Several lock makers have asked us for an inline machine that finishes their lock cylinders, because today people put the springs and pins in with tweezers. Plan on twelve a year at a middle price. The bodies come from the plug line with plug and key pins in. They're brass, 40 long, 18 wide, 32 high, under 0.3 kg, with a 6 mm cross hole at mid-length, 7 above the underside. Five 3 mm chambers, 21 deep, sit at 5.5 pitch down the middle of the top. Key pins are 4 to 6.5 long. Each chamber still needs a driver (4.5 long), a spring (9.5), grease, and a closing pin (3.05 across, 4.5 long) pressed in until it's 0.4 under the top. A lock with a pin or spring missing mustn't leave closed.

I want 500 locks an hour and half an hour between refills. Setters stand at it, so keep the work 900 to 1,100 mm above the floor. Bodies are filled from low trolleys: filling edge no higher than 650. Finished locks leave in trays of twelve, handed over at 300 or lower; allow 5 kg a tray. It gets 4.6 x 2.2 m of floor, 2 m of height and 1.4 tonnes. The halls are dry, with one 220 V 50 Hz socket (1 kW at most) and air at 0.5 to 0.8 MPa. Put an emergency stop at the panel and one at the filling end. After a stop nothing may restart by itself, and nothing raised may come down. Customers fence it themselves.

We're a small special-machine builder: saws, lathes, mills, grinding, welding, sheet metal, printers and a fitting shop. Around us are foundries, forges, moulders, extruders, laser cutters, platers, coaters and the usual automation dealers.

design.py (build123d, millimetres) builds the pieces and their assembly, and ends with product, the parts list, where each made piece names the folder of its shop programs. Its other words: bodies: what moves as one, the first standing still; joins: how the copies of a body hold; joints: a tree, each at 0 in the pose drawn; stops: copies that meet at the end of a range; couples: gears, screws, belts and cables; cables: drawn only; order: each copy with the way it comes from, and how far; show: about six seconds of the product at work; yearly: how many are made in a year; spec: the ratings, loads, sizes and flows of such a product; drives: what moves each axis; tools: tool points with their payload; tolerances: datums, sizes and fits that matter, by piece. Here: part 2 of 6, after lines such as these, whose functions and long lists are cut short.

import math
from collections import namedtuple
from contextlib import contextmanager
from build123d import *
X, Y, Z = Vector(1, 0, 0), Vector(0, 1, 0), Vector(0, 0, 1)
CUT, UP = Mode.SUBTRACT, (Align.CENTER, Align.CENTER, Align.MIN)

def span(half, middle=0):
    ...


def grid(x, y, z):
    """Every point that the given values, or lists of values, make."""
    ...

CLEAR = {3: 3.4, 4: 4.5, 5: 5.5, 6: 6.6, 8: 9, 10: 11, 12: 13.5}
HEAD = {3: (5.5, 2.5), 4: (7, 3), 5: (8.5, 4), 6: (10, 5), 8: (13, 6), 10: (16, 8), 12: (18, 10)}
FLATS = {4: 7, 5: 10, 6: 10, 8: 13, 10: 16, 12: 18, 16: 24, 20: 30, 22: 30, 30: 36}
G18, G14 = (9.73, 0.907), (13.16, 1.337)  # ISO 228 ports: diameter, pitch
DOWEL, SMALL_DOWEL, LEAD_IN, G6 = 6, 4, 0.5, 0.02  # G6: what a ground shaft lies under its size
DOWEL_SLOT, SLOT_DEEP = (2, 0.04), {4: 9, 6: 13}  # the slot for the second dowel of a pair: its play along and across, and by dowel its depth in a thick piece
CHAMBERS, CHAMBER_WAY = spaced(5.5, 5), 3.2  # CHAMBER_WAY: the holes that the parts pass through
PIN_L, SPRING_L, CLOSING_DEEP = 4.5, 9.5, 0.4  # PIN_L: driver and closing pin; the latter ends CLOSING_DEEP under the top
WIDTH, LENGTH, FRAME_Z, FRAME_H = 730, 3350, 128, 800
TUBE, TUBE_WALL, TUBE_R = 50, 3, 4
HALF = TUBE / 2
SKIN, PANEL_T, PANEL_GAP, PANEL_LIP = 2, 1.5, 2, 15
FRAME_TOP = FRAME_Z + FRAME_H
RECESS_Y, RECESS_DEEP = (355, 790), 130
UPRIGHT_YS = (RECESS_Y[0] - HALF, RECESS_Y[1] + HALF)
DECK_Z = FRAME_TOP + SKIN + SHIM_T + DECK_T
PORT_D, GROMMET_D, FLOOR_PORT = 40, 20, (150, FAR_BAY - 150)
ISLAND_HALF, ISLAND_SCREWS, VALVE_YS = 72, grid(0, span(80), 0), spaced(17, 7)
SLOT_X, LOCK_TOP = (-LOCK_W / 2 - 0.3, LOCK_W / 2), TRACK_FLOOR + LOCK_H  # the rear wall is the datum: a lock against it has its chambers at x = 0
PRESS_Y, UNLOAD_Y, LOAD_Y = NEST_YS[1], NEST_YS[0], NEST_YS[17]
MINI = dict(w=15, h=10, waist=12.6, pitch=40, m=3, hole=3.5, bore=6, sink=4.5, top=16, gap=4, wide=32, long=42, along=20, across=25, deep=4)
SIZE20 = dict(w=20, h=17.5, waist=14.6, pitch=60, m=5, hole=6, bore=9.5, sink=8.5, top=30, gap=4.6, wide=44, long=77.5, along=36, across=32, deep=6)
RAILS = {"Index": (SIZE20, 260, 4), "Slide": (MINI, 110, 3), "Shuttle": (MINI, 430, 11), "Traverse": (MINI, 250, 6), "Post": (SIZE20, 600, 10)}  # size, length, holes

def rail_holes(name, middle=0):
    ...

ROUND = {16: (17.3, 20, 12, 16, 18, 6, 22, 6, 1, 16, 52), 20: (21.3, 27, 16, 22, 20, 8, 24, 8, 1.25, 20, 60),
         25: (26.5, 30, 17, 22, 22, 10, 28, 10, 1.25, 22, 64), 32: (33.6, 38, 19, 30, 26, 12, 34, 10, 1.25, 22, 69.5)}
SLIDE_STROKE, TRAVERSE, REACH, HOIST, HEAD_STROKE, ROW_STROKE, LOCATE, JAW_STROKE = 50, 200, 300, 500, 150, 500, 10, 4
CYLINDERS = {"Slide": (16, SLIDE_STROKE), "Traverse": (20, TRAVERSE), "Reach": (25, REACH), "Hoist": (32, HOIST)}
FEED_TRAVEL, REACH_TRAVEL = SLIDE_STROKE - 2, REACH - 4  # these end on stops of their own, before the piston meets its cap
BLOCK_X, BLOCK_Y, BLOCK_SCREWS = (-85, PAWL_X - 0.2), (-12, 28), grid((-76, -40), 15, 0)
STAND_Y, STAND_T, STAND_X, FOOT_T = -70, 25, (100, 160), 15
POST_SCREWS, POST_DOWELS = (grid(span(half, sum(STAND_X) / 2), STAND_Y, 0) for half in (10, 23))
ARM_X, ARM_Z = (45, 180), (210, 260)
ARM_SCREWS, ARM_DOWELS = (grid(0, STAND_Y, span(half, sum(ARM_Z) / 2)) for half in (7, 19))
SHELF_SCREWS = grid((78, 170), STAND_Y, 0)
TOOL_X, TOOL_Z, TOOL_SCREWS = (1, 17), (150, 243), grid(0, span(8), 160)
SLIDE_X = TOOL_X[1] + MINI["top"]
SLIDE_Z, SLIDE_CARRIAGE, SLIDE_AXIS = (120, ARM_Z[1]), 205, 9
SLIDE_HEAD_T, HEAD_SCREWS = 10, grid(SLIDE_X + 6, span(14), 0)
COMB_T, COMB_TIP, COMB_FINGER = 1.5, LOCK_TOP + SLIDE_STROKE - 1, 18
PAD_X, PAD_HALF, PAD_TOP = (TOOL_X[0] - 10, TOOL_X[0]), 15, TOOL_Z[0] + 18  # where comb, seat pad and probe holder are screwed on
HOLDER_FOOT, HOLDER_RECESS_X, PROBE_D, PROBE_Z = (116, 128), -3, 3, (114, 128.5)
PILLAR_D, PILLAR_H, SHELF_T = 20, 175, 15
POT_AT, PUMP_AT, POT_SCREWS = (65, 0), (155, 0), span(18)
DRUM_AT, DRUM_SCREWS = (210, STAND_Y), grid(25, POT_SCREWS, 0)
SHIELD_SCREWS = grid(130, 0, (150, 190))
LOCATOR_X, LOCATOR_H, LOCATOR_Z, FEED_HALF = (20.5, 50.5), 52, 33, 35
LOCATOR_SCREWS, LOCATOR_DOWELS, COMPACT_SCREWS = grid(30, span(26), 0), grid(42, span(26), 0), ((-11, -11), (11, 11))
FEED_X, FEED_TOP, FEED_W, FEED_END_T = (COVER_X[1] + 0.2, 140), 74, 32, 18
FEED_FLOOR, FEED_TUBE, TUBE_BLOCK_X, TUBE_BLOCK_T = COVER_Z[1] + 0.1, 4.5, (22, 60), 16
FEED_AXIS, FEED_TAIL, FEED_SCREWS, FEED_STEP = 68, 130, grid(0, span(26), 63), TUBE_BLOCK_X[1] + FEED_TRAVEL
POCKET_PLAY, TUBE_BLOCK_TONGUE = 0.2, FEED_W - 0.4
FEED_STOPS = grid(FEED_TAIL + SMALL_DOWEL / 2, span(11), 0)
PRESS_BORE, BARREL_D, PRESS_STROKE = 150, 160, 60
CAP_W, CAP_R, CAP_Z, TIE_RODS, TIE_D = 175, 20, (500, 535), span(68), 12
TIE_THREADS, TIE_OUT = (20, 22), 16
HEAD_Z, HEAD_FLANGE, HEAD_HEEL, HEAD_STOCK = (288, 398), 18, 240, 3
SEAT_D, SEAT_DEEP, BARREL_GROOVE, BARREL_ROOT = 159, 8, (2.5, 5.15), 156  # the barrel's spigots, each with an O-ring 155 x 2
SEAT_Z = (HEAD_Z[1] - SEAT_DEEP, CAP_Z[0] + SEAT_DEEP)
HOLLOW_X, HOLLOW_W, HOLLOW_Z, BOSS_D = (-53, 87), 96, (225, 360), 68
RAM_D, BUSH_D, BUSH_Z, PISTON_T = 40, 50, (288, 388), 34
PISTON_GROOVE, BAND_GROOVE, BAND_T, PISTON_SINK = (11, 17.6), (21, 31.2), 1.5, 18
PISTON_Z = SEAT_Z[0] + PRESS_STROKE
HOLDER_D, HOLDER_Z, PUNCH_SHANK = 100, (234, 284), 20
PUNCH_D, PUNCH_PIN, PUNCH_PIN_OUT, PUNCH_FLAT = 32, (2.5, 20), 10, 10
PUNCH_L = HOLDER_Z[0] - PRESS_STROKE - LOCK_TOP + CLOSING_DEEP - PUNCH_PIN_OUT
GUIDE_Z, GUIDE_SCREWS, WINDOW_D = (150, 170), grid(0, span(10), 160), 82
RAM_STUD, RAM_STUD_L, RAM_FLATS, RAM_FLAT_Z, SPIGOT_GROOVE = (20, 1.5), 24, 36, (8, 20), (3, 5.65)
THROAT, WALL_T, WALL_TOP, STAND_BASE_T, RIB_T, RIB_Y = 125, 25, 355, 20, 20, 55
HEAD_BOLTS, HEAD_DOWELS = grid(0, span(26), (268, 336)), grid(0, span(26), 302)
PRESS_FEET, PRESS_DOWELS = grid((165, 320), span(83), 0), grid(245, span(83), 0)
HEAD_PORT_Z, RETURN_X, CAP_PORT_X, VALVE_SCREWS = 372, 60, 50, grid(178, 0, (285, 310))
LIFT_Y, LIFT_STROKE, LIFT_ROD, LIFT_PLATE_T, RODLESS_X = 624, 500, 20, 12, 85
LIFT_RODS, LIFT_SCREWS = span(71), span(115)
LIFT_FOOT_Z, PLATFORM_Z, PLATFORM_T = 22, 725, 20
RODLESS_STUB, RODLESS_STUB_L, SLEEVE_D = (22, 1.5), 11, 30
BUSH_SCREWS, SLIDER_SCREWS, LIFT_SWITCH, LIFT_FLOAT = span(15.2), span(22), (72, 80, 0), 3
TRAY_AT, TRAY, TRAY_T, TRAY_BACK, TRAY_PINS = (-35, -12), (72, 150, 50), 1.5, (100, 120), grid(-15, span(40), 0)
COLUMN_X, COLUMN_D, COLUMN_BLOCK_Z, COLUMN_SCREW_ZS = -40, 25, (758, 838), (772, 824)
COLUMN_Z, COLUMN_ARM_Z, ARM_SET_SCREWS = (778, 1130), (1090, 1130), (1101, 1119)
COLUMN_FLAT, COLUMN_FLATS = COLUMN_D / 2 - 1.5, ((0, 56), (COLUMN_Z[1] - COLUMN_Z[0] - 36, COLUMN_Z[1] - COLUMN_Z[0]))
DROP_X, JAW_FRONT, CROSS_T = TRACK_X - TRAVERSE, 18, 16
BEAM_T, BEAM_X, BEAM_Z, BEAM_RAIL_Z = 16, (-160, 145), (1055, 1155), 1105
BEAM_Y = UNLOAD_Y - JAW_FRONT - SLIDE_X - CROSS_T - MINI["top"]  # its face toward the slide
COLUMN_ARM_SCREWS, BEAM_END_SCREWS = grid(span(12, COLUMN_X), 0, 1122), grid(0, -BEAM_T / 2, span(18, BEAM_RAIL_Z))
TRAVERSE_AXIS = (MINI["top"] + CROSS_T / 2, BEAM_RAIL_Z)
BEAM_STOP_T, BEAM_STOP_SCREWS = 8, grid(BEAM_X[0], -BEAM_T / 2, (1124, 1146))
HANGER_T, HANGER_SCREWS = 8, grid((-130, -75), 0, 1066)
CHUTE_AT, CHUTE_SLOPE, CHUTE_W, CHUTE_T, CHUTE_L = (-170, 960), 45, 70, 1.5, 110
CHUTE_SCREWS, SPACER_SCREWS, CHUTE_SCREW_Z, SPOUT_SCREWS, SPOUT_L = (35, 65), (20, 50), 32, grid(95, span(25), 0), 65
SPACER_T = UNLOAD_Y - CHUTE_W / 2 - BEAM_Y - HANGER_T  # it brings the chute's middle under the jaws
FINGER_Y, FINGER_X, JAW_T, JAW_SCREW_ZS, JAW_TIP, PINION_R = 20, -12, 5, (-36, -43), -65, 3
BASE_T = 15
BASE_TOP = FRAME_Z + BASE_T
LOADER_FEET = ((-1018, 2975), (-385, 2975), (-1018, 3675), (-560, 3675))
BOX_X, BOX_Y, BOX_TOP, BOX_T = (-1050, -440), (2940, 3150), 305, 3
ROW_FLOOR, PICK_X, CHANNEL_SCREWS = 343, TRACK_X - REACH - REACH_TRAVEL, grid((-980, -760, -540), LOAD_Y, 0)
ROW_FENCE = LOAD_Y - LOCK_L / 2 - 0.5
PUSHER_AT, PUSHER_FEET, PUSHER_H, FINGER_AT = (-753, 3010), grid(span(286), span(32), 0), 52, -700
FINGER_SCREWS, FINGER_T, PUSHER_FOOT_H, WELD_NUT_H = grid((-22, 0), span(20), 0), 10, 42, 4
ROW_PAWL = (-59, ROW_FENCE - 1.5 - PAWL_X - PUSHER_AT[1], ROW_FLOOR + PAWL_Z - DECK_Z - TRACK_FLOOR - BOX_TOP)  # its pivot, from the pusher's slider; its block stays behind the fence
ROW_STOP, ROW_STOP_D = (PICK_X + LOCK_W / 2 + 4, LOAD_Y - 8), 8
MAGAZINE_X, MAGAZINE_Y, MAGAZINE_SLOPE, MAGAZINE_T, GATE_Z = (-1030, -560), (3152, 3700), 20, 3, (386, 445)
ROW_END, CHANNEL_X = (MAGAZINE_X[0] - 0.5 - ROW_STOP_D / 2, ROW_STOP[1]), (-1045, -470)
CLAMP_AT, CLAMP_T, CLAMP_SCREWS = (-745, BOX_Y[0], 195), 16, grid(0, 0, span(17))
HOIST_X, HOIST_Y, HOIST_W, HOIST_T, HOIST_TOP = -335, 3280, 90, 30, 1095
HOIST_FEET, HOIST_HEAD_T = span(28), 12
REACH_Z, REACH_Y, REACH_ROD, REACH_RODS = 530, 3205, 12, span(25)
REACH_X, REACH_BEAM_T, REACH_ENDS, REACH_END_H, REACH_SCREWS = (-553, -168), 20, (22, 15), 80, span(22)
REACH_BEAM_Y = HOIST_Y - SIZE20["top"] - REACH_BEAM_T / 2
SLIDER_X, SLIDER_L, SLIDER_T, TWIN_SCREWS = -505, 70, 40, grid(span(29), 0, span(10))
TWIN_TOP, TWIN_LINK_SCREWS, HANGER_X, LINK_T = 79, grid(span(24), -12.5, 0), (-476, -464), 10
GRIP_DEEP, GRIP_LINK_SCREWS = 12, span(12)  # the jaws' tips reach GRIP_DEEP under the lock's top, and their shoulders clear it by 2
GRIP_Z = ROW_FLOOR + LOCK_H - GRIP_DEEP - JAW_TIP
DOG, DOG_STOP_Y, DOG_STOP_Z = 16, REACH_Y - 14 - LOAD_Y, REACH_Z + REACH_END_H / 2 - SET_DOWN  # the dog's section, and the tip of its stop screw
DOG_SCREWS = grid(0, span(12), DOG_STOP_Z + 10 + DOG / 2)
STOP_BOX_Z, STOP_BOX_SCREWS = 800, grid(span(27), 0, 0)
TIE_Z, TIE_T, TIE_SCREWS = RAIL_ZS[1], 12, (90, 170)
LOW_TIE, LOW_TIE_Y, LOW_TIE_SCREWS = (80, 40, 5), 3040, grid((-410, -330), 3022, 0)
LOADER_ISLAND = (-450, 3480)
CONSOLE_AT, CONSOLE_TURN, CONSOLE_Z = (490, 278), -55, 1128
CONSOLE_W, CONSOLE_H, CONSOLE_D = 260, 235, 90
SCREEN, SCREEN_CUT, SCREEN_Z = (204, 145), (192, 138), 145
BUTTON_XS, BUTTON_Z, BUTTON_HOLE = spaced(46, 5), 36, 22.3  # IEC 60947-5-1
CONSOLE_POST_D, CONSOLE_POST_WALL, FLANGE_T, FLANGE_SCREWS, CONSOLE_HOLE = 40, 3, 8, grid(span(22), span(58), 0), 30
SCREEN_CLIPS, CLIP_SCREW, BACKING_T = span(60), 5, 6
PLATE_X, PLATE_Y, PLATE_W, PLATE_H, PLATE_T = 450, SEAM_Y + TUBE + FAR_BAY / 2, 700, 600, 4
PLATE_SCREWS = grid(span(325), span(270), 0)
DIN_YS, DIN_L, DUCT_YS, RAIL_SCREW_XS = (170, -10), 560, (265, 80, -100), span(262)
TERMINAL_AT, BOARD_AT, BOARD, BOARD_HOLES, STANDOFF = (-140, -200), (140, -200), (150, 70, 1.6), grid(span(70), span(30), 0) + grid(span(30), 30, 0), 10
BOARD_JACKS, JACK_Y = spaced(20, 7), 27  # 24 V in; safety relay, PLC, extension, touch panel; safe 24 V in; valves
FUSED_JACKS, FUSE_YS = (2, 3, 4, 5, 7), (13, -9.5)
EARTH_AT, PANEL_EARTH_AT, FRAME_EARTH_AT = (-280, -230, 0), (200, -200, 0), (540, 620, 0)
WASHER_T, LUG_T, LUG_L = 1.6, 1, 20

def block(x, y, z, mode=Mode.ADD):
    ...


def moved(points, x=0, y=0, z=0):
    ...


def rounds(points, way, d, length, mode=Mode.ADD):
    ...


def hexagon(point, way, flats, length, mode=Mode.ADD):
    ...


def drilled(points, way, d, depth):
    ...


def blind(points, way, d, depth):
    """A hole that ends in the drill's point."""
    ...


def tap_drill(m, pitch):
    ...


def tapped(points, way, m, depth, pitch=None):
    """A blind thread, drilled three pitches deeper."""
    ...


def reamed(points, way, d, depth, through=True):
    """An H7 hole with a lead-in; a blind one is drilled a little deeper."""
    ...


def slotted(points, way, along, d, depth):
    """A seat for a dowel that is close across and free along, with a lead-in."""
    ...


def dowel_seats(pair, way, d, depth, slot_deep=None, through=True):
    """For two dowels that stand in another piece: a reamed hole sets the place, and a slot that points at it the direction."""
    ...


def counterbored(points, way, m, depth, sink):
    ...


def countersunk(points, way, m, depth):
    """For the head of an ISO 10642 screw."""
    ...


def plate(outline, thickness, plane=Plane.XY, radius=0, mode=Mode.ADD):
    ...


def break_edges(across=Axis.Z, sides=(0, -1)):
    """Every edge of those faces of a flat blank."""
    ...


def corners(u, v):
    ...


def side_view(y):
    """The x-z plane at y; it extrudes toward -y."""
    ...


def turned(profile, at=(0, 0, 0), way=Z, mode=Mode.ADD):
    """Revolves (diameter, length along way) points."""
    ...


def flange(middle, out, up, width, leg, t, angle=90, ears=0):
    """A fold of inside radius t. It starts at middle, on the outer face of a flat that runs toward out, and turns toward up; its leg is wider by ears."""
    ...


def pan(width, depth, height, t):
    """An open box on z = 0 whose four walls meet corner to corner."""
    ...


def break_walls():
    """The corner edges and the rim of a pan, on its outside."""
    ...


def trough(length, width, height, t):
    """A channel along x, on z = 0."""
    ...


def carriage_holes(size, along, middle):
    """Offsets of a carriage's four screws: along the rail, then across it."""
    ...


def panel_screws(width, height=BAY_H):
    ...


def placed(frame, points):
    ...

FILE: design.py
def make_station_arm():
    with BuildPart() as arm:
        block(ARM_X, span(STAND_T / 2, STAND_Y), ARM_Z)
        counterbored(moved(POST_SCREWS, z=ARM_Z[1]), -Z, 8, ARM_Z[1] - ARM_Z[0], 9)
        dowel_seats(moved(POST_DOWELS, z=ARM_Z[0]), Z, DOWEL, 9, through=False)
        tapped(moved(ARM_SCREWS, x=ARM_X[0]), X, 6, 15)
        reamed(moved(ARM_DOWELS, x=ARM_X[0]), X, SMALL_DOWEL, 8.5, False)
        tapped(moved(SHELF_SCREWS, z=ARM_Z[1]), -Z, 8, 17)
    return arm.part


def slide_holes():
    """For the rail and the head of an upright slide."""
    tapped(grid(SLIDE_X, 0, rail_holes("Slide", SLIDE_CARRIAGE - SLIDE_STROKE / 2)), X, 3, 7)
    tapped(moved(HEAD_SCREWS, z=SLIDE_Z[1]), -Z, 5, 12)


def make_slide_plate():
    with BuildPart() as back:
        block((SLIDE_X, ARM_X[0]), (STAND_Y - STAND_T / 2, 22.5), SLIDE_Z)
        slide_holes()
        counterbored(moved(ARM_SCREWS, x=SLIDE_X), X, 6, ARM_X[0] - SLIDE_X, 6.5)
        dowel_seats(moved(ARM_DOWELS[::-1], x=ARM_X[0]), -X, SMALL_DOWEL, ARM_X[0] - SLIDE_X, SLOT_DEEP[SMALL_DOWEL])
    return back.part


def make_slide_head():
    with BuildPart() as head:
        block((SLIDE_AXIS - 18, ARM_X[0]), span(22.5), (0, SLIDE_HEAD_T))
        drilled([(SLIDE_AXIS, 0, 0)], Z, 16.5, SLIDE_HEAD_T)
        drilled(HEAD_SCREWS, Z, CLEAR[5], SLIDE_HEAD_T)
    return head.part


def make_tool_block():
    front, back = TOOL_X
    along, across = carriage_holes(MINI, SLIDE_CARRIAGE, 0)
    with BuildPart() as tool:
        block(TOOL_X, span(17.5), TOOL_Z)
        counterbored(grid(front, across, along), X, 3, back - front, 3.5)
        drilled(moved(TOOL_SCREWS, x=front), X, 4, back - front)
        tapped([(SLIDE_AXIS, 0, TOOL_Z[1])], -Z, 6, 14)
    return tool.part


def make_comb():
    """Five fingers that push the parts through the cover and 1 into the chambers. It is screwed tight with its fingers in the cover's holes."""
    root = COMB_TIP + COMB_FINGER
    with BuildPart() as comb:
        plate(corners(span(PAD_HALF), (root, PAD_TOP)), COMB_T, Plane.YZ.offset(TOOL_X[0] - COMB_T), 2)
        for y in CHAMBERS:
            plate([(y - 0.7, COMB_TIP), (y + 0.7, COMB_TIP), (y + 1, COMB_TIP + 1), (y + 1, root), (y - 1, root), (y - 1, COMB_TIP + 1)], COMB_T, Plane.YZ.offset(TOOL_X[0] - COMB_T))
        drilled(moved(TOOL_SCREWS, x=TOOL_X[0]), -X, CLEAR[4], COMB_T)
    return comb.part


def make_seat_pad():
    """It presses the lock down on the nest's floor, with 0.5 of its stroke to spare."""
    with BuildPart() as pad:
        block(PAD_X, span(PAD_HALF), (LOCK_TOP + SLIDE_STROKE - 0.5, PAD_TOP))
        drilled(moved(TOOL_SCREWS, x=PAD_X[0]), X, CLEAR[4], PAD_X[1] - PAD_X[0])
    return pad.part


def make_probe_holder():
    """A sprung probe for each chamber is screwed into its foot, and their leads lie in the recess over it."""
    (front, back), (low, top) = PAD_X, HOLDER_FOOT
    with BuildPart() as holder:
        block((front, back + 6), span(PAD_HALF), (low, PAD_TOP))
        block((back, back + 6), span(PAD_HALF), (top, PAD_TOP), CUT)
        block((HOLDER_RECESS_X, back), span(PAD_HALF), (top, TOOL_Z[0]), CUT)
        drilled(moved(TOOL_SCREWS, x=front), X, CLEAR[4], back - front)
        drilled(grid(0, CHAMBERS, low), Z, PROBE_D, top - low)
    return holder.part


def make_locator_block():
    front, back = LOCATOR_X
    with BuildPart() as guide:
        block(LOCATOR_X, span(FEED_HALF), (0, LOCATOR_H))
        drilled([(back, 0, LOCATOR_Z)], -X, 12, 22)
        reamed([(back - 22, 0, LOCATOR_Z)], -X, 6, back - front - 22)
        tapped([(back, y, LOCATOR_Z + z) for y, z in COMPACT_SCREWS], -X, 4, 10)
        drilled(LOCATOR_SCREWS, Z, CLEAR[6], LOCATOR_H)
        dowel_seats(LOCATOR_DOWELS, Z, DOWEL, LOCATOR_H, SLOT_DEEP[DOWEL])
        slotted(moved(LOCATOR_DOWELS[1:], z=LOCATOR_H), -Z, Y, DOWEL, SLOT_DEEP[DOWEL])  # for the feed guide's second dowel
    return guide.part


def make_locator_pin():
    """Its collar seats on the piston rod at z = 0; its taper finds the lock's cross hole."""
    tip = LOCATOR_X[1] - 6 - SLOT_X[1] - 1
    with BuildPart() as pin:
        turned([(0, -10), (4.6, -10), (6, -9.3), (6, -2), (4.6, -2), (4.6, 0), (10, 0), (10, 4), (5.96, 4), (5.96, tip - 6), (3, tip), (0, tip)])
    return pin.part


def make_feed_guide():
    with BuildPart() as guide:
        block(FEED_X, span(FEED_HALF), (LOCATOR_H, FEED_TOP))
        block(FEED_X, span(FEED_W / 2), (FEED_FLOOR, FEED_TOP), CUT)
        drilled(moved(LOCATOR_SCREWS, z=LOCATOR_H), Z, CLEAR[6], FEED_TOP - LOCATOR_H)
        reamed(moved(LOCATOR_DOWELS, z=FEED_TOP), -Z, DOWEL, FEED_TOP - LOCATOR_H)
        reamed(moved(FEED_STOPS, z=FEED_FLOOR), -Z, SMALL_DOWEL, FEED_FLOOR - LOCATOR_H)
        tapped(moved(FEED_SCREWS, x=FEED_X[1]), -X, 5, 12)
    return guide.part


def feed_slide(part_l):
    """Its nose is as thick as one part is long, so each of its five pockets takes just one from its tube. Forward its step stops on the tube block, back its tail on two dowels."""
    nose, sides = FEED_TRAVEL - 6, span(FEED_W / 2 - 0.05)
    block((nose, FEED_TAIL), sides, (FEED_FLOOR, FEED_TOP - 0.2))
    block((nose, FEED_STEP), sides, (FEED_FLOOR + part_l + POCKET_PLAY / 2, FEED_TOP), CUT)
    drilled(grid(FEED_TRAVEL, CHAMBERS, FEED_FLOOR), Z, CHAMBER_WAY, FEED_TOP - FEED_FLOOR)
    tapped([(FEED_TAIL, 0, FEED_AXIS)], -X, 6, 14)


def make_feed_slide():
    with BuildPart() as slide:
        feed_slide(PIN_L)
    return slide.part


def make_spring_slide():
    with BuildPart() as slide:
        feed_slide(SPRING_L)
    return slide.part


def tube_block(part_l):
    """Its tongue reaches down into the guide, to POCKET_PLAY over the part in each pocket."""
    low, top = FEED_FLOOR + part_l + POCKET_PLAY, FEED_TOP + TUBE_BLOCK_T
    block(TUBE_BLOCK_X, span(FEED_HALF), (FEED_TOP, top))
    block(TUBE_BLOCK_X, span(TUBE_BLOCK_TONGUE / 2), (low, FEED_TOP))
    drilled(moved(LOCATOR_SCREWS, z=FEED_TOP), Z, CLEAR[6], TUBE_BLOCK_T)
    dowel_seats(moved(LOCATOR_DOWELS, z=FEED_TOP), Z, DOWEL, TUBE_BLOCK_T, SLOT_DEEP[DOWEL])
    drilled(grid(FEED_TRAVEL, CHAMBERS, low), Z, CHAMBER_WAY, top - low)
    drilled(grid(FEED_TRAVEL, CHAMBERS, top), -Z, FEED_TUBE, 10)


def make_tube_block():
    with BuildPart() as lid:
        tube_block(PIN_L)
    return lid.part


def make_spring_tube_block():
    with BuildPart() as lid:
        tube_block(SPRING_L)
    return lid.part


def make_feed_end():
    with BuildPart() as end:
        block((0, FEED_END_T), span(FEED_HALF), span(17.5, FEED_AXIS))
        drilled([(0, 0, FEED_AXIS)], X, 16, FEED_END_T)
        counterbored(moved(FEED_SCREWS, x=FEED_END_T), -X, 5, FEED_END_T, 6)
    return end.part


def make_pillar():
    with BuildPart() as pillar:
        turned([(0, -14), (6.4, -14), (8, -13.2), (8, -2.5), (6.2, -2.5), (6.2, 0), (PILLAR_D - 1, 0), (PILLAR_D, 0.5), (PILLAR_D, PILLAR_H - 0.5), (PILLAR_D - 1, PILLAR_H), (0, PILLAR_H)])
        tapped([(0, 0, PILLAR_H)], -Z, 8, 18)
        drilled([(-PILLAR_D / 2, 0, PILLAR_H - 40)], X, 5, PILLAR_D)  # for a tommy bar
    return pillar.part


def make_pot_shelf():
    with BuildPart() as shelf:
        plate(corners((20, 195), (STAND_Y - 16, 44)), SHELF_T, radius=8)
        drilled(SHELF_SCREWS, Z, CLEAR[8], SHELF_T)
        for x, _ in (POT_AT, PUMP_AT):
            drilled(grid(x, POT_SCREWS, 0), Z, CLEAR[6], SHELF_T)
    return shelf.part


def make_drum_shelf():
    with BuildPart() as shelf:
        plate([(-65, STAND_Y - 20), (150, STAND_Y - 20), (190, STAND_Y - 45), (265, STAND_Y - 45), (265, STAND_Y + 45), (190, STAND_Y + 45), (150, STAND_Y + 20), (-65, STAND_Y + 20)], SHELF_T, radius=6)
        break_edges()
        countersunk(moved(SHELF_SCREWS, z=SHELF_T), -Z, 8, SHELF_T)
        drilled(moved(DRUM_SCREWS, *DRUM_AT), Z, CLEAR[6], SHELF_T)
    return shelf.part


def make_splash_shield():
    with BuildPart() as shield:
        plate([(-95, 248), (-68, 156), (118, 150), (118, 135), (160, 135), (165, 75), (205, 75), (235, 220), (165, 260), (-50, 260)], 3, Plane.XZ, 4)
        break_edges(Axis.Y)
        drilled(SHIELD_SCREWS, -Y, CLEAR[6], 3)
    return shield.part


# Press

def make_press_base():
    with BuildPart() as base:
        plate(corners((THROAT - 12, 345), span(102)), STAND_BASE_T, radius=8)
        break_edges()
        drilled(PRESS_FEET, Z, CLEAR[12], STAND_BASE_T)
        reamed(PRESS_DOWELS, Z, DOWEL, STAND_BASE_T)
    return base.part


def make_press_wall():
    with BuildPart() as wall:
        block((THROAT, THROAT + WALL_T), span(70), (STAND_BASE_T, WALL_TOP))
        drilled(moved(HEAD_BOLTS, x=THROAT), X, CLEAR[12], WALL_T)
        dowel_seats(moved(HEAD_DOWELS, x=THROAT), X, 10, WALL_T)
        drilled(moved(GUIDE_SCREWS, x=THROAT), X, CLEAR[8], WALL_T)
        drilled([(THROAT, 0, FEED_AXIS)], X, WINDOW_D, WALL_T)  # the closing pins' feed passes
    return wall.part


def make_press_rib():
    front = THROAT + WALL_T
    with BuildPart() as rib:
        plate([(front, STAND_BASE_T), (330, STAND_BASE_T), (330, 175), (200, 325), (front, 325)], RIB_T, side_view(RIB_T / 2))
        break_edges(Axis.Y)
        drilled(moved(VALVE_SCREWS, y=-RIB_T / 2), Y, 4, RIB_T)
    return rib.part


def head_casting():
    """The head as it leaves the sand, with stock on its top and back. It is parted under the flange."""
    low, top = HEAD_Z
    neck, half, back = top - HEAD_FLANGE, CAP_W / 2, THROAT + HEAD_STOCK

    def level(z, front, wide, radius, rear):
        with BuildSketch(Plane.XY.offset(z)) as section:
            with Locations(((front + rear) / 2, 0)):
                Rectangle(rear - front, 2 * wide)
            fillet(section.vertices().group_by(Axis.X)[0], radius)
            fillet(section.vertices().group_by(Axis.X)[-1], 5)
        return section.sketch

    lean = lambda z: back + 0.02 * (z - HEAD_HEEL)
    with BuildPart() as head:
        loft([level(neck, -half, half, CAP_R, lean(neck)), level(top + HEAD_STOCK, 0.6 - half, half - 0.6, CAP_R, lean(neck) - 0.6)], ruled=True)
        loft([level(neck, 1 - half, half - 1, CAP_R, lean(neck)), level(neck - 1, 3 - half, half - 3, CAP_R, lean(neck - 1)), level(neck - 4, 4.6 - half, half - 4.6, CAP_R, lean(neck - 4)),
              level(low + 12, -74, 68, 24, lean(low + 12)), level(low + 4, -71, 65, 24, lean(low + 4)),
              level(low, -65, 60, 22, lean(low))], ruled=True)
        loft([level(low, 53, 59, 6, lean(low)), level(low - 14, 58, 58, 10, lean(low - 14)), level(low - 34, 72, 55, 14, lean(low - 34)), level(HEAD_HEEL, 90, 50, 14, lean(HEAD_HEEL))], ruled=True)
    return head.part


def head_hollow():
    """The core round the bush's boss, with its print; the hollow opens downward."""
    low, (foot, roof) = HEAD_Z[0], HOLLOW_Z
    with BuildPart() as hollow:
        with BuildSketch(Plane.XY.offset(low)) as section:
            with Locations((sum(HOLLOW_X) / 2, 0)):
                RectangleRounded(HOLLOW_X[1] - HOLLOW_X[0], HOLLOW_W, 16)
        extrude(section.sketch, roof - low, taper=2)
        turned([(0, low), (BOSS_D, low), (BOSS_D + 4, roof), (0, roof)], mode=CUT)
        fillet(hollow.edges().group_by(Axis.Z)[-1], 4)
        extrude(section.sketch, foot - low, taper=2)
    return hollow.part


def make_press_head():
    top = HEAD_Z[1]
    with BuildPart() as head:
        add(head_casting())
        add(head_hollow(), mode=CUT)
        block((THROAT, 200), span(CAP_W), (0, 500), CUT)
        block(span(200), span(CAP_W), (top, 500), CUT)
        reamed([(0, 0, top)], -Z, SEAT_D, SEAT_DEEP)
        reamed([(0, 0, SEAT_Z[0])], -Z, BUSH_D, SEAT_Z[0] - HEAD_Z[0])
        tapped(grid(TIE_RODS, TIE_RODS, top), -Z, TIE_D, 20)
        tapped(moved(HEAD_BOLTS, x=THROAT), -X, 12, 24)
        reamed(moved(HEAD_DOWELS, x=THROAT), -X, 10, 22, False)
        drilled([(THROAT, 0, HEAD_PORT_Z)], -X, G14[0], 12)  # return air
        drilled([(THROAT, 0, HEAD_PORT_Z)], -X, tap_drill(*G14), 16)
        blind([(THROAT, 0, HEAD_PORT_Z)], -X, 8, THROAT - RETURN_X + 5)
        blind([(RETURN_X, 0, SEAT_Z[0])], -Z, 6, SEAT_Z[0] - HEAD_PORT_Z)
    return head.part


def make_press_cap():
    low, top = CAP_Z
    with BuildPart() as cap:
        plate(corners(span(CAP_W / 2), span(CAP_W / 2)), top - low, Plane.XY.offset(low), CAP_R)
        reamed([(0, 0, low)], Z, SEAT_D, SEAT_DEEP)
        drilled(grid(TIE_RODS, TIE_RODS, low), Z, CLEAR[TIE_D], top - low)
        drilled([(CAP_PORT_X, 0, low)], Z, G14[0], top - low)
    return cap.part


def make_press_barrel():
    """Its ends bear on the floors of the seats, metal on metal."""
    length, d, (first, last) = SEAT_Z[1] - SEAT_Z[0], SEAT_D - 0.08, BARREL_GROOVE
    end = [(PRESS_BORE, 2), (PRESS_BORE + 1.6, 0), (d - 1, 0), (d, 0.5), (d, first), (BARREL_ROOT, first), (BARREL_ROOT, last), (d, last), (d, SEAT_DEEP + 0.5), (BARREL_D, SEAT_DEEP + 0.5)]
    with BuildPart() as barrel:
        turned(end + [(diameter, length - z) for diameter, z in reversed(end)])
    return barrel.part


def make_press_piston():
    """It runs on a wear band, with its lands 0.3 clear of the bore. A boss on each face keeps the port open at the end of the stroke."""
    d, top = PRESS_BORE - 0.6, SEAT_Z[1] - PISTON_Z
    grooves = [p for root, (low, high) in ((141.6, PISTON_GROOVE), (PRESS_BORE - 2 * BAND_T, BAND_GROOVE)) for p in ((d, low), (root, low), (root, high), (d, high))]
    with BuildPart() as piston:
        turned([(0, 0), (70, 0), (70, 2), (d - 2, 2), (d, 3), *grooves, (d, PISTON_T - 1), (d - 2, PISTON_T), (50, PISTON_T), (50, top - 1), (48, top), (0, top)])
        counterbored([(0, 0, top)], -Z, 12, top, PISTON_SINK)
        reamed([(0, 0, 0)], Z, 25, 10)
    return piston.part


def make_press_ram():
    length, d, stud = PISTON_Z - HOLDER_Z[1], RAM_D - 0.05, RAM_STUD[0]
    low, high = (length + z for z in SPIGOT_GROOVE)
    with BuildPart() as ram:
        turned([(0, -RAM_STUD_L), (stud - 1.8, -RAM_STUD_L), (stud, 0.9 - RAM_STUD_L), (stud, -3), (stud - 2.4, -3), (stud - 2.4, 0), (d - 3, 0), (d, 3), (d, length),
                (24.9, length), (24.9, low), (21.7, low), (21.7, high), (24.9, high), (24.9, length + 8.5), (23.9, length + 9), (0, length + 9)])
        for side in ((-RAM_D, -RAM_FLATS / 2), (RAM_FLATS / 2, RAM_D)):  # spanner flats
            block(span(RAM_D), side, RAM_FLAT_Z, CUT)
        tapped([(0, 0, length + 9)], -Z, 12, 24)
    return ram.part


def make_ram_bush():
    """Its bore closes by about 0.06 as it is pressed in."""
    length, d, bore = BUSH_Z[1] - BUSH_Z[0], BUSH_D + 0.08, RAM_D + 0.1
    with BuildPart() as bush:
        turned([(bore, 0), (d - 1, 0), (d, 2), (d, length), (bore, length), (bore, length - 6), (45, length - 6), (45, length - 10.15), (bore, length - 10.15)])
    return bush.part


def make_tool_holder():
    high = HOLDER_Z[1] - HOLDER_Z[0]
    with BuildPart() as holder:
        turned([(0, 0), (HOLDER_D - 20, 0), (HOLDER_D, 10), (HOLDER_D, high - 2), (HOLDER_D - 4, high), (0, high)])
        reamed([(0, 0, 0)], Z, PUNCH_SHANK, high)  # its upper half is threaded for the ram
        blind([(HOLDER_D / 2, 0, 34)], -X, 10, 20)  # for a tommy bar
        drilled([(-HOLDER_D / 2, 0, 14)], X, 8, HOLDER_D / 2)
    return holder.part


def make_punch():
    """It carries five hardened pins, which press the closing pins home as the piston reaches the head. Its flat keeps their row in line with the chambers."""
    d, (pin, pin_l) = PUNCH_SHANK - 0.1, PUNCH_PIN
    with BuildPart() as punch:
        turned([(0, -PUNCH_L), (PUNCH_D - 1, -PUNCH_L), (PUNCH_D, 0.5 - PUNCH_L), (PUNCH_D, 0), (d + 0.8, 0), (d, 0.4), (d, 21), (d - 2, 22), (0, 22)])
        block((PUNCH_FLAT, PUNCH_D), span(PUNCH_D), (-PUNCH_L, 1), CUT)
        drilled(grid(0, CHAMBERS, -PUNCH_L), Z, pin + 0.05, pin_l - PUNCH_PIN_OUT)
    return punch.part


def make_punch_guide():
    """The punch's flat runs along its end."""
    with BuildPart() as guide:
        block((PUNCH_FLAT + 0.1, THROAT), span(20), GUIDE_Z)
        tapped(moved(GUIDE_SCREWS, x=THROAT), -X, 8, 18)
    return guide.part


def make_tie_rod():
    length = CAP_Z[1] + TIE_OUT - HEAD_Z[1]
    with BuildPart() as rod:
        turned([(0, -16), (TIE_D - 2.4, -16), (TIE_D, -14.8), (TIE_D, length - 1.2), (TIE_D - 2.4, length), (0, length)])
    return rod.part


# Side lift: y from its middle

def lift_plate():
    front, back, tip = 2, TUBE - 2, RECESS_DEEP - 14
    side = [(front, 130), (back, 130), (back, 30), (tip, 30)]
    plate(side + [(x, -y) for x, y in reversed(side)], LIFT_PLATE_T, radius=6)
    reamed(grid(HALF, LIFT_RODS, LIFT_PLATE_T), -Z, LIFT_ROD, LIFT_PLATE_T)
    drilled(grid(HALF, LIFT_SCREWS, 0), Z, CLEAR[6], LIFT_PLATE_T)
    drilled(grid(front, LIFT_RODS, LIFT_PLATE_T / 2), X, 5, HALF - front)


def make_lift_plate():
    """The cylinder is screwed into it."""
    with BuildPart() as end:
        lift_plate()
        drilled([(RODLESS_X, 0, 0)], Z, RODLESS_STUB[0], LIFT_PLATE_T)
    return end.part


def make_lift_top_plate():
    """It slides on the sleeve at the cylinder's upper end: the lift goes in LIFT_FLOAT short, and the screws then draw this plate up to its rail."""
    with BuildPart() as end:
        lift_plate()
        reamed([(RODLESS_X, 0, LIFT_PLATE_T)], -Z, SLEEVE_D, LIFT_PLATE_T)
    return end.part


def make_lift_sleeve():
    d, bore = SLEEVE_D - 0.2, RODLESS_STUB[0]
    with BuildPart() as sleeve:
        turned([(bore, 0), (d, 0), (d, RODLESS_STUB_L - 1), (d - 2, RODLESS_STUB_L), (bore, RODLESS_STUB_L)])
    return sleeve.part


def make_lift_shaft():
    with BuildPart() as shaft:
        rounds([(0, 0, 0)], Z, LIFT_ROD - G6, FRAME_TOP - 8 - LIFT_FOOT_Z)
        tapped([(0, 0, 0)], Z, 8, 16)
    return shaft.part


def make_lift_tie():
    with BuildPart() as tie:
        plate(corners(span(30), span(100)), 8, radius=6)
        drilled(grid(0, LIFT_RODS, 0), Z, CLEAR[8], 8)
    return tie.part


def make_platform():
    with BuildPart() as platform:
        plate([(-66, -68), (-10, -68), (0, -98), (118, -98), (118, 98), (0, 98), (-10, 68), (-66, 68)], PLATFORM_T, radius=6)
        reamed(grid(HALF, LIFT_RODS, 0), Z, 32, PLATFORM_T)
        for y in LIFT_RODS:
            drilled(moved(grid(BUSH_SCREWS, BUSH_SCREWS, 0), HALF, y), Z, 5, PLATFORM_T)
        drilled([(RODLESS_X, 0, 0)], Z, 39, PLATFORM_T)
        drilled(moved(grid(SLIDER_SCREWS, SLIDER_SCREWS, 0), RODLESS_X), Z, CLEAR[6], PLATFORM_T)
        reamed(moved(TRAY_PINS, *TRAY_AT), Z, DOWEL, PLATFORM_T)
        drilled([LIFT_SWITCH], Z, 12, PLATFORM_T)
    return platform.part


def make_tray():
    """It lifts off two pins. Opposite the spout its back is taller, and catches the locks."""
    with BuildPart() as tray:
        pan(*TRAY, TRAY_T)
        extrude(tray.faces().group_by(Axis.Z)[-1].sort_by(Axis.X)[-1], TRAY_BACK[1] - TRAY[2])
        block(span(TRAY[0]), (TRAY_BACK[0] - TRAY[1] / 2, TRAY[1]), (TRAY[2], TRAY_BACK[1]), CUT)
        drilled(TRAY_PINS, Z, CLEAR[DOWEL], TRAY_T)
    return tray.part


# Unloader: y from the column's axis, or from the beam's face

def make_column_block():
    top = COLUMN_BLOCK_Z[1]
    with BuildPart() as clamp:
        block((-70, 0), span(HALF), COLUMN_BLOCK_Z)
        reamed([(COLUMN_X, 0, top)], -Z, COLUMN_D, top - COLUMN_Z[0])
        tapped(grid(0, 0, COLUMN_SCREW_ZS), -X, 8, 16)
        drilled(grid(COLUMN_X, HALF, (top - 45, top - 15)), -Y, 8, HALF)
    return clamp.part


def make_column():
    length = COLUMN_Z[1] - COLUMN_Z[0]
    with BuildPart() as column:
        rounds([(0, 0, 0)], Z, COLUMN_D - G6, length)
        block(span(COLUMN_D / 2), (COLUMN_FLAT, COLUMN_D), COLUMN_FLATS[0], CUT)  # flats for the set screws
        block(span(COLUMN_D / 2), (-COLUMN_D, -COLUMN_FLAT), COLUMN_FLATS[1], CUT)
    return column.part


def make_column_arm():
    end = BEAM_Y - BEAM_T - UPRIGHT_YS[0]
    with BuildPart() as arm:
        block(span(20, COLUMN_X), (-22, end), COLUMN_ARM_Z)
        reamed([(COLUMN_X, 0, COLUMN_ARM_Z[0])], Z, COLUMN_D, COLUMN_ARM_Z[1] - COLUMN_ARM_Z[0])
        tapped(moved(COLUMN_ARM_SCREWS, y=end), -Y, 6, 14)
        drilled(grid(COLUMN_X, -22, ARM_SET_SCREWS), Y, 8, 22)
    return arm.part


def make_beam():
    with BuildPart() as beam:
        block(BEAM_X, (-BEAM_T, 0), BEAM_Z)
        tapped(grid(rail_holes("Traverse", DROP_X + TRAVERSE / 2), 0, BEAM_RAIL_Z), -Y, 3, 9)
        counterbored(COLUMN_ARM_SCREWS, -Y, 6, BEAM_T, 6.5)
        tapped(HANGER_SCREWS, -Y, 5, 10)
        tapped(moved(BEAM_END_SCREWS, x=BEAM_X[1]), -X, 6, 14)
        tapped(BEAM_STOP_SCREWS, X, 5, 12)
    return beam.part


def make_beam_end():
    with BuildPart() as end:
        block((0, 10), (-BEAM_T, 44), span(30, TRAVERSE_AXIS[1]))
        drilled([(0, *TRAVERSE_AXIS)], X, 22.5, 10)
        drilled(BEAM_END_SCREWS, X, CLEAR[6], 10)
    return end.part


def make_beam_stop():
    """It closes the rail's free end."""
    with BuildPart() as stop:
        plate(corners((-BEAM_T, MINI["top"]), BEAM_Z), BEAM_STOP_T, Plane.YZ.offset(BEAM_X[0] - BEAM_STOP_T), 2)
        drilled(BEAM_STOP_SCREWS, -X, CLEAR[5], BEAM_STOP_T)
    return stop.part


def make_cross_plate():
    """The back of the unloader's upright slide, in a station's coordinates."""
    along, across = carriage_holes(MINI, 0, BEAM_RAIL_Z - DECK_Z)
    with BuildPart() as back:
        block((SLIDE_X, SLIDE_X + CROSS_T), span(25), SLIDE_Z)
        slide_holes()
        counterbored(grid(SLIDE_X, along, across), X, 3, CROSS_T, 3.5)
        tapped([(SLIDE_X + CROSS_T / 2, 25, TRAVERSE_AXIS[1] - DECK_Z)], -Y, 8, 15)
    return back.part


def make_jaw():
    """Its tip is set off to one side: turned inward a pair grips a lock's sides, turned outward its ends."""
    with BuildPart() as jaw:
        plate([(-4, -32), (-4, -47), (3, -51), (3, JAW_TIP), (8, JAW_TIP), (8, -49), (4, -45), (4, -32)], JAW_T, Plane.YZ.offset(-JAW_T / 2))
        drilled(grid(-JAW_T / 2, 0, JAW_SCREW_ZS), X, CLEAR[3], JAW_T)
    return jaw.part


def chute_frame():
    return Location((CHUTE_AT[0], UNLOAD_Y, CHUTE_AT[1]), (0, CHUTE_SLOPE, 0))


def chute_screws(xs=CHUTE_SCREWS):
    return grid(xs, -CHUTE_W / 2, CHUTE_SCREW_Z)


def make_hanger():
    with BuildPart() as hanger:
        plate(corners((-145, -58), (928, BEAM_Z[0] + 22)), HANGER_T, side_view(HANGER_T), 3)
        drilled(HANGER_SCREWS, Y, CLEAR[5], HANGER_T)
        drilled([(x, 0, z) for x, _, z in placed(chute_frame(), chute_screws(SPACER_SCREWS))], Y, 5, HANGER_T)
    return hanger.part

def make_chute_spacer():
    with BuildPart() as spacer:
        block((SPACER_SCREWS[0] - 10, CHUTE_SCREWS[1] + 8), (-CHUTE_W / 2 - SPACER_T, -CHUTE_W / 2), span(10, CHUTE_SCREW_Z))
        counterbored(chute_screws(SPACER_SCREWS), -Y, 5, SPACER_T, 7)
        tapped(chute_screws(), -Y, 5, 12)
    return spacer.part


def make_chute():
    with BuildPart() as chute:
        trough(CHUTE_L, CHUTE_W, 45, CHUTE_T)
        drilled(chute_screws(), Y, CLEAR[5], CHUTE_W)  # the key passes through the other wall
        drilled(SPOUT_SCREWS, Z, CLEAR[4], CHUTE_T)
    return chute.part


def make_spout():
    with BuildPart() as spout:
        trough(SPOUT_L, CHUTE_W + 8, 36, CHUTE_T)
        drilled(moved(SPOUT_SCREWS, x=12 - SPOUT_SCREWS[0][0]), Z, CLEAR[4], CHUTE_T)
    return spout.part


# Loader

def make_loader_base():
    with BuildPart() as base:
        plate([(-1058, 2932), (-300, 2932), (-270, 3060), (-270, 3560), (-520, 3708), (-1058, 3708)], BASE_T, radius=8)
        plate(corners((-960, -620), (3230, 3620)), BASE_T, radius=30, mode=CUT)
        break_edges()
        drilled([(*at, 0) for at in LOADER_FEET], Z, 16, BASE_T)
        drilled(LOW_TIE_SCREWS, Z, CLEAR[8], BASE_T)
        drilled(moved(grid(HOIST_FEET, HOIST_Y + HOIST_T / 2, 0), HOIST_X), Z, CLEAR[10], BASE_T)
        drilled(moved(ISLAND_SCREWS, *LOADER_ISLAND), Z, 5, BASE_T)
    return base.part


def box_frame():
    return Location((sum(BOX_X) / 2, sum(BOX_Y) / 2, BOX_TOP), (180, 0, 0))


def box_holes():
    return placed(box_frame().inverse(), moved(CHANNEL_SCREWS + moved(PUSHER_FEET, *PUSHER_AT), z=BOX_TOP))


def clamp_holes():
    return placed(box_frame().inverse(), moved(CLAMP_SCREWS, *CLAMP_AT))


def make_loader_box():
    with BuildPart() as box:
        pan(BOX_X[1] - BOX_X[0], BOX_Y[1] - BOX_Y[0], BOX_TOP - BASE_TOP, BOX_T)
        break_walls()
        drilled(box_holes(), Z, CLEAR[5], BOX_T)
        drilled(clamp_holes(), -Y, 6, BOX_T)
    return box.part


def magazine_rise():
    return (MAGAZINE_Y[1] - MAGAZINE_Y[0]) * math.tan(math.radians(MAGAZINE_SLOPE))


def make_magazine_side():
    front, back = MAGAZINE_Y
    with BuildPart() as side:
        plate([(front, BASE_TOP), (back - 50, BASE_TOP), (back, BASE_TOP + 60), (back, ROW_FLOOR + magazine_rise() + 8), (front, GATE_Z[1])], MAGAZINE_T, Plane.YZ)
        break_edges(Axis.X)
    return side.part


def make_magazine_floor():
    """The rows of locks slide down it on a PTFE coat (friction about 0.1, against the slope's 0.36). Its top lies on z = 0, and both ends are folded down."""
    t, length = MAGAZINE_T, (MAGAZINE_Y[1] - MAGAZINE_Y[0] - 10) / math.cos(math.radians(MAGAZINE_SLOPE))
    with BuildPart() as floor:
        block(MAGAZINE_X, (4, length), (-t, 0))
        for y, out in ((4, -Y), (length, Y)):
            flange((sum(MAGAZINE_X) / 2, y, 0), out, -Z, MAGAZINE_X[1] - MAGAZINE_X[0], 40, t, 90 + out.Y * MAGAZINE_SLOPE)
    return floor.part


def make_magazine_gate():
    with BuildPart() as gate:
        block(MAGAZINE_X, (0, MAGAZINE_T), GATE_Z)
        break_edges(Axis.Y)
    return gate.part


def make_row_channel():
    back = BOX_Y[1]
    with BuildPart() as channel:
        block(CHANNEL_X, (back - 50, back), (BOX_TOP, BOX_TOP + 50))
        block(CHANNEL_X, (ROW_FENCE, back), (ROW_FLOOR, BOX_TOP + 50), CUT)
        counterbored(moved(CHANNEL_SCREWS, z=ROW_FLOOR), -Z, 5, ROW_FLOOR - BOX_TOP, 10)
        reamed([(*ROW_STOP, ROW_FLOOR)], -Z, ROW_STOP_D, 18, False)  # the end stop
        reamed([(*ROW_END, ROW_FLOOR)], -Z, ROW_STOP_D, 13, False)  # this pin holds the row while the pawl rides back over it
    return channel.part


def make_row_finger():
    """It carries a pawl like those of the track, which pushes the row and rides back over the next one."""
    x, y, _ = ROW_PAWL
    with BuildPart() as finger:
        plate([(-30, -30), (10, -30), (10, 30), (x + 16, y - 24), (x - BLOCK_Y[1], y - 24), (x - BLOCK_Y[1], y + BLOCK_X[0] - 4), (-30, y + BLOCK_X[0] - 4)], FINGER_T, radius=3)
        drilled(FINGER_SCREWS, Z, CLEAR[5], FINGER_T)
        drilled([(x - dy, y + dx, 0) for dx, dy, _ in BLOCK_SCREWS], Z, 6, FINGER_T)
    return finger.part


def make_hoist_post():
    with BuildPart() as post:
        block(span(HOIST_W / 2), (0, HOIST_T), (BASE_TOP, HOIST_TOP))
        tapped(grid(0, 0, rail_holes("Post", REACH_Z + HOIST / 2)), Y, 5, 13)
        tapped(grid(HOIST_FEET, HOIST_T / 2, BASE_TOP), Z, 10, 20)
        tapped(grid(HOIST_FEET, HOIST_T / 2, HOIST_TOP), -Z, 8, 17)
        tapped(grid(HOIST_FEET, HOIST_T, TIE_Z), -Y, 8, 17)
        tapped(moved(STOP_BOX_SCREWS, y=HOIST_T, z=STOP_BOX_Z), -Y, 4, 12)
    return post.part


def make_hoist_head():
    axis = REACH_BEAM_Y - HOIST_Y
    with BuildPart() as head:
        block(span(HOIST_W / 2), (axis - 26, HOIST_T), (0, HOIST_HEAD_T))
        drilled([(0, axis, 0)], Z, 30.5, HOIST_HEAD_T)
        drilled(grid(HOIST_FEET, HOIST_T / 2, 0), Z, CLEAR[8], HOIST_HEAD_T)
    return head.part


def make_top_tie():
    with BuildPart() as tie:
        block((HOIST_X - HOIST_W / 2, TIE_SCREWS[1] + 20), (0, TIE_T), span(35))
        drilled(moved(grid(HOIST_FEET, 0, 0), HOIST_X), Y, CLEAR[8], TIE_T)
        drilled(grid(TIE_SCREWS, 0, 0), Y, CLEAR[6], TIE_T)
    return tie.part


def make_tie_spacer():
    depth = LENGTH - HOIST_Y - HOIST_T
    with BuildPart() as spacer:
        block(span(HOIST_W / 2), (0, depth), span(20))
        drilled(grid(HOIST_FEET, 0, 0), Y, CLEAR[8], depth)
    return spacer.part


def make_reach_beam():
    half = REACH_BEAM_T / 2
    across, along = reversed(carriage_holes(SIZE20, 0, HOIST_X))
    with BuildPart() as beam:
        block(REACH_X, span(half), span(35))
        counterbored(grid(across, -half, along), Y, 5, REACH_BEAM_T, 5.5)
        tapped([(HOIST_X, 0, 35)], -Z, 10, 18, 1.25)
        tapped(grid(REACH_X[0], 0, REACH_SCREWS), X, 6, 16)
        tapped(grid(REACH_X[1], 0, REACH_SCREWS), -X, 6, 16)
    return beam.part


def reach_end(thickness, way):
    back = REACH_BEAM_Y - REACH_Y
    block((0, thickness), (-20, back + REACH_BEAM_T / 2), span(REACH_END_H / 2))
    reamed(grid(thickness * (way.X < 0), 0, REACH_RODS), way, REACH_ROD, thickness)
    drilled(grid(0, back, REACH_SCREWS), X, CLEAR[6], thickness)
    drilled(grid(thickness / 2, -20, REACH_RODS), Y, 5, 20)


def make_reach_head():
    with BuildPart() as end:
        reach_end(REACH_ENDS[0], -X)
        drilled([(0, 0, 0)], X, 22, REACH_ENDS[0])
    return end.part


def make_reach_tail():
    with BuildPart() as end:
        reach_end(REACH_ENDS[1], X)
        drilled([(0, 0, 0)], X, 8, REACH_ENDS[1])  # for the stop screw that sets the lock over the nest
    return end.part


def make_reach_shaft():
    with BuildPart() as shaft:
        rounds([(0, 0, 0)], Z, REACH_ROD - G6, REACH_X[1] - REACH_X[0] + sum(REACH_ENDS))
    return shaft.part


def make_reach_slider():
    half = SLIDER_L / 2
    with BuildPart() as slider:
        block(span(half), span(SLIDER_T / 2), span(40))
        reamed(grid(half, 0, REACH_RODS), -X, 21, SLIDER_L)
        tapped([(-half, 0, 0)], X, 10, 18, 1.25)
        tapped(moved(TWIN_SCREWS, y=-SLIDER_T / 2), Y, 4, 10)
    return slider.part


def make_gripper_link():
    """It joins the twin rods' plate to the gripper's hanger; x and y from the twin-rod cylinder's back."""
    x, y = sum(HANGER_X) / 2 - SLIDER_X, LOAD_Y - REACH_Y + SLIDER_T / 2
    with BuildPart() as link:
        plate([(-32, -2), (-32, -23), (x - 9, y - 20), (x + 9, y - 20), (x + 9, -2)], LINK_T, radius=3)
        drilled(TWIN_LINK_SCREWS + moved(grid(x, GRIP_LINK_SCREWS, 0), y=y), Z, CLEAR[5], LINK_T)
    return link.part


def make_gripper_hanger():
    top = REACH_Z + TWIN_TOP
    with BuildPart() as hanger:
        block(HANGER_X, span(20), (GRIP_Z - 14, top))
        drilled([(HANGER_X[0], y, GRIP_Z) for _, y, _ in TOOL_SCREWS], X, 4, HANGER_X[1] - HANGER_X[0])
        drilled(moved(DOG_SCREWS, x=HANGER_X[0]), X, 5, HANGER_X[1] - HANGER_X[0])
        tapped(grid(sum(HANGER_X) / 2, GRIP_LINK_SCREWS, top), -Z, 5, 12)
    return hanger.part


def make_head_dog():
    """Over the nest its stop screw lands on the reach tail, and so sets the height at which the lock is let go."""
    middle, back = DOG_SCREWS[0][2], HANGER_X[1]
    with BuildPart() as dog:
        block((back, back + DOG), (-20, DOG_STOP_Y + 6), span(DOG / 2, middle))
        drilled(moved(DOG_SCREWS, x=back), X, CLEAR[5], DOG)
        drilled([(back + DOG / 2, DOG_STOP_Y, middle - DOG / 2)], Z, 6, DOG)
    return dog.part


# Console: its face lies on z = 0, y is up

def make_console_box():
    low = -CONSOLE_H / 2
    with BuildPart() as box:
        pan(CONSOLE_W, CONSOLE_H, CONSOLE_D, PANEL_T)
        break_walls()
        plate(corners(span(SCREEN_CUT[0] / 2), span(SCREEN_CUT[1] / 2, low + SCREEN_Z)), PANEL_T, radius=1, mode=CUT)
        drilled(grid(BUTTON_XS, low + BUTTON_Z, 0), Z, BUTTON_HOLE, PANEL_T)
        drilled([(0, low, CONSOLE_D / 2)], Y, CONSOLE_HOLE, PANEL_T)
        drilled([(y, low, CONSOLE_D / 2 + x) for x, y, _ in FLANGE_SCREWS], Y, CLEAR[6], PANEL_T)
    return box.part


def console_opening():
    return CONSOLE_W - 2 * PANEL_T, CONSOLE_H - 2 * PANEL_T


def make_console_back():
    width, height = console_opening()
    with BuildPart() as cover:
        plate(corners(span(width / 2 - 0.5), span(height / 2 - 0.5)), PANEL_T, radius=2)
        break_edges()
        drilled(panel_screws(width, height), Z, CLEAR[5] + 0.5, PANEL_T)
    return cover.part


def make_console_post():
    with BuildPart() as post:
        rounds([(0, 0, 0)], Z, CONSOLE_POST_D, CONSOLE_Z - DECK_Z - 2 * FLANGE_T)
        drilled([(0, 0, 0)], Z, CONSOLE_POST_D - 2 * CONSOLE_POST_WALL, CONSOLE_Z)
    return post.part


def make_console_flange():
    with BuildPart() as disc:
        plate(corners(span(35), span(70)), FLANGE_T, radius=8)
        drilled([(0, 0, 0)], Z, CONSOLE_HOLE, FLANGE_T)
        drilled(FLANGE_SCREWS, Z, CLEAR[6], FLANGE_T)
    return disc.part


def make_console_backing():
    """Inside the box, it clamps the sheet to the flange."""
    with BuildPart() as backing:
        plate(corners(span(35), span(70)), BACKING_T, radius=8)
        drilled([(0, 0, 0)], Z, CONSOLE_HOLE, BACKING_T)
        drilled(FLANGE_SCREWS, Z, 6, BACKING_T)
    return backing.part


# Electrics

def make_mounting_plate():
    with BuildPart() as sheet:
        plate(corners(span(PLATE_W / 2), span(PLATE_H / 2)), PLATE_T, Plane.XY.offset(-PLATE_T), 5)
        drilled([*PLATE_SCREWS, EARTH_AT], -Z, CLEAR[6], PLATE_T)
        drilled(grid(RAIL_SCREW_XS, DIN_YS + DUCT_YS, 0) + moved(grid(span(100), 0, 0), *TERMINAL_AT), -Z, 4, PLATE_T)
        drilled(moved(BOARD_HOLES, *BOARD_AT), -Z, 3, PLATE_T)
    return sheet.part


def make_distribution_board():
    with BuildPart() as board:
        plate(corners(span(BOARD[0] / 2), span(BOARD[1] / 2)), BOARD[2])
        drilled(BOARD_HOLES, Z, 3.2, BOARD[2])
        drilled(grid([BOARD_JACKS[k - 1] for k in FUSED_JACKS], sum(FUSE_YS) / 2, 0), Z, 2.7, BOARD[2])  # for the fuse holders' pegs
    return board.part


# Bought: fasteners

def shank(m, length):
    turned([(0, 0), (m, 0), (m, 0.1 * m - length), (0.8 * m, -length), (0, -length)])


def make_screw(m, length):
    d, key = HEAD[m]
    with BuildPart() as screw:
        shank(m, length)
        turned([(0, 0), (d, 0), (d, 0.9 * m), (d - 0.2 * m, m), (0, m)])
        hexagon((0, 0, m), -Z, key, 0.55 * m, CUT)
    return screw.part


def make_button_screw(m, length):
    with BuildPart() as screw:
        shank(m, length)
        turned([(0, 0), (1.9 * m, 0), (1.9 * m, 0.08 * m), (1.6 * m, 0.32 * m), (0.8 * m, 0.55 * m), (0, 0.55 * m)])
        hexagon((0, 0, 0.55 * m), -Z, HEAD[m][1] - (0.5 if m == 4 else 1), 0.35 * m, CUT)
    return screw.part


def make_countersunk_screw(m, length):
    with BuildPart() as screw:
        shank(m, length)
        turned([(0, 0), (2.24 * m, 0), (m, -0.62 * m), (0, -0.62 * m)])
        hexagon((0, 0, 0), -Z, m / 2 + 1, 0.4 * m, CUT)
    return screw.part


def make_set_screw(m, length):
    with BuildPart() as screw:
        shank(m, length)
        hexagon((0, 0, 0), -Z, m / 2, 0.45 * m, CUT)
    return screw.part


def make_nut(m, height):
    with BuildPart() as nut:
        hexagon((0, 0, 0), Z, FLATS[m], height)
        drilled([(0, 0, 0)], Z, m, height)
    return nut.part


def make_dowel(d, length):
    with BuildPart() as pin:
        turned([(0, 0), (0.8 * d, 0), (d, 0.1 * d), (d, length - 0.1 * d), (0.8 * d, length), (0, length)])
    return pin.part


def make_washer(bore, outside, thickness):
    with BuildPart() as washer:
        turned([(bore, 0), (outside, 0), (outside, thickness), (bore, thickness)])
    return washer.part


def make_o_ring(bore, cord):
    with BuildPart() as ring:
        Torus((bore + cord) / 2, cord / 2)
    return ring.part


def make_standoff():
    with BuildPart() as post:
        hexagon((0, 0, 0), Z, 5.5, STANDOFF)
        shank(3, 5)
        drilled([(0, 0, STANDOFF)], -Z, 3, 7)
    return post.part


def make_levelling_foot():
    with BuildPart() as foot:
        turned([(0, 0), (80, 0), (80, 6), (62, 14), (34, 24), (22, 26), (16, 26), (16, 154), (14, 155), (0, 155)])
        hexagon((0, 0, 26), Z, 24, 9)
    return foot.part


def make_cable_bush():
    with BuildPart() as bush:
        turned([(PORT_D - 3, -24), (PORT_D - 1, -24), (PORT_D + 0.6, -20), (PORT_D + 0.6, 0), (PORT_D + 8, 0), (PORT_D + 8, 2), (PORT_D, 3), (PORT_D - 3, 1)])
    return bush.part


def make_grommet(d, bore, sheet):
    """The sheet lies on z = 0."""
    rim = 2 * d - bore - 1
    with BuildPart() as grommet:
        turned([(bore, -2), (rim - 2, -2), (rim, 0), (d, 0), (d, sheet), (rim, sheet), (rim - 2, sheet + 2), (bore, sheet + 2)])
    return grommet.part


def make_ball_plunger():  # its sprung ball is drawn fast
    with BuildPart() as plunger:
        turned([(0, -15), (5, -15), (6, -14.5), (6, -0.5), (5, 0), (0, 0)])
        with Locations((0, 0, -0.75)):
            Sphere(1.75)
        hexagon((0, 0, -15), Z, 3, 2.4, CUT)
    return plunger.part


def make_lock_washer():
    with BuildPart() as washer:
        turned([(6.1, 0), (11.8, 0), (11.8, WASHER_T), (6.1, WASHER_T)])
    return washer.part


def make_earth_lug():
    with BuildPart() as lug:
        rounds([(0, 0, 0)], Z, 12, LUG_T)
        block(span(3), (-12, 0), (0, LUG_T))
        rounds([(0, -LUG_L, 3)], Y, 6, 11)
        drilled([(0, 0, 0)], Z, 6.4, LUG_T)
    return lug.part


# Bought: guides

def rail_section(size, length, play):
    w, n, h = size["w"] / 2 + play, size["waist"] / 2 + play, size["h"]
    side = [(w, -play), (w, h * 0.45), (n, h * 0.58), (n, h * 0.68), (w, h * 0.8), (w, h + play)]
    plate(side + [(-y, z) for y, z in reversed(side)], length, Plane.YZ.offset(-length / 2), mode=CUT if play else Mode.ADD)


def make_rail(name):
    size, length, _ = RAILS[name]
    with BuildPart() as rail:
        rail_section(size, length, 0)
        drilled(grid(rail_holes(name), 0, size["h"]), -Z, size["hole"], size["h"])
        drilled(grid(rail_holes(name), 0, size["h"]), -Z, size["bore"], size["sink"])
    return rail.part


def make_carriage(name):
    size = RAILS[name][0]
    with BuildPart() as carriage:
        block(span(size["long"] * 0.325), span(size["wide"] / 2), (size["gap"], size["top"]))
        block(span(size["long"] / 2), span(size["wide"] / 2 - 0.5), (size["gap"], size["top"] - 0.6))  # end caps
        rail_section(size, size["long"], 0.1)
        drilled(grid(*carriage_holes(size, 0, 0), size["top"]), -Z, size["m"], size["deep"])
    return carriage.part


def make_flanged_bush():
    with BuildPart() as bush:
        plate(corners(span(21), span(21)), 8, Plane.XY.offset(-8), 4)
        rounds([(0, 0, 0)], Z, 32, 72)
        drilled([(0, 0, -8)], Z, LIFT_ROD + 0.04, 80)
        drilled(grid(BUSH_SCREWS, BUSH_SCREWS, 0), -Z, CLEAR[5], 8)
    return bush.part


def make_ball_bush():
    with BuildPart() as bush:
        turned([(REACH_ROD + 0.04, 0), (20, 0), (21 - G6, 0.5), (21 - G6, 56.5), (20, 57), (REACH_ROD + 0.04, 57)])
    return bush.part


# Bought: cylinders. A rod points to +z and is drawn in.

def cylinder_ports(name):
    bore, stroke = CYLINDERS[name]
    _, cap, cap_l, *_, length = ROUND[bore]
    return grid(0, cap / 2, (-cap_l / 2, cap_l / 2 - length - stroke))
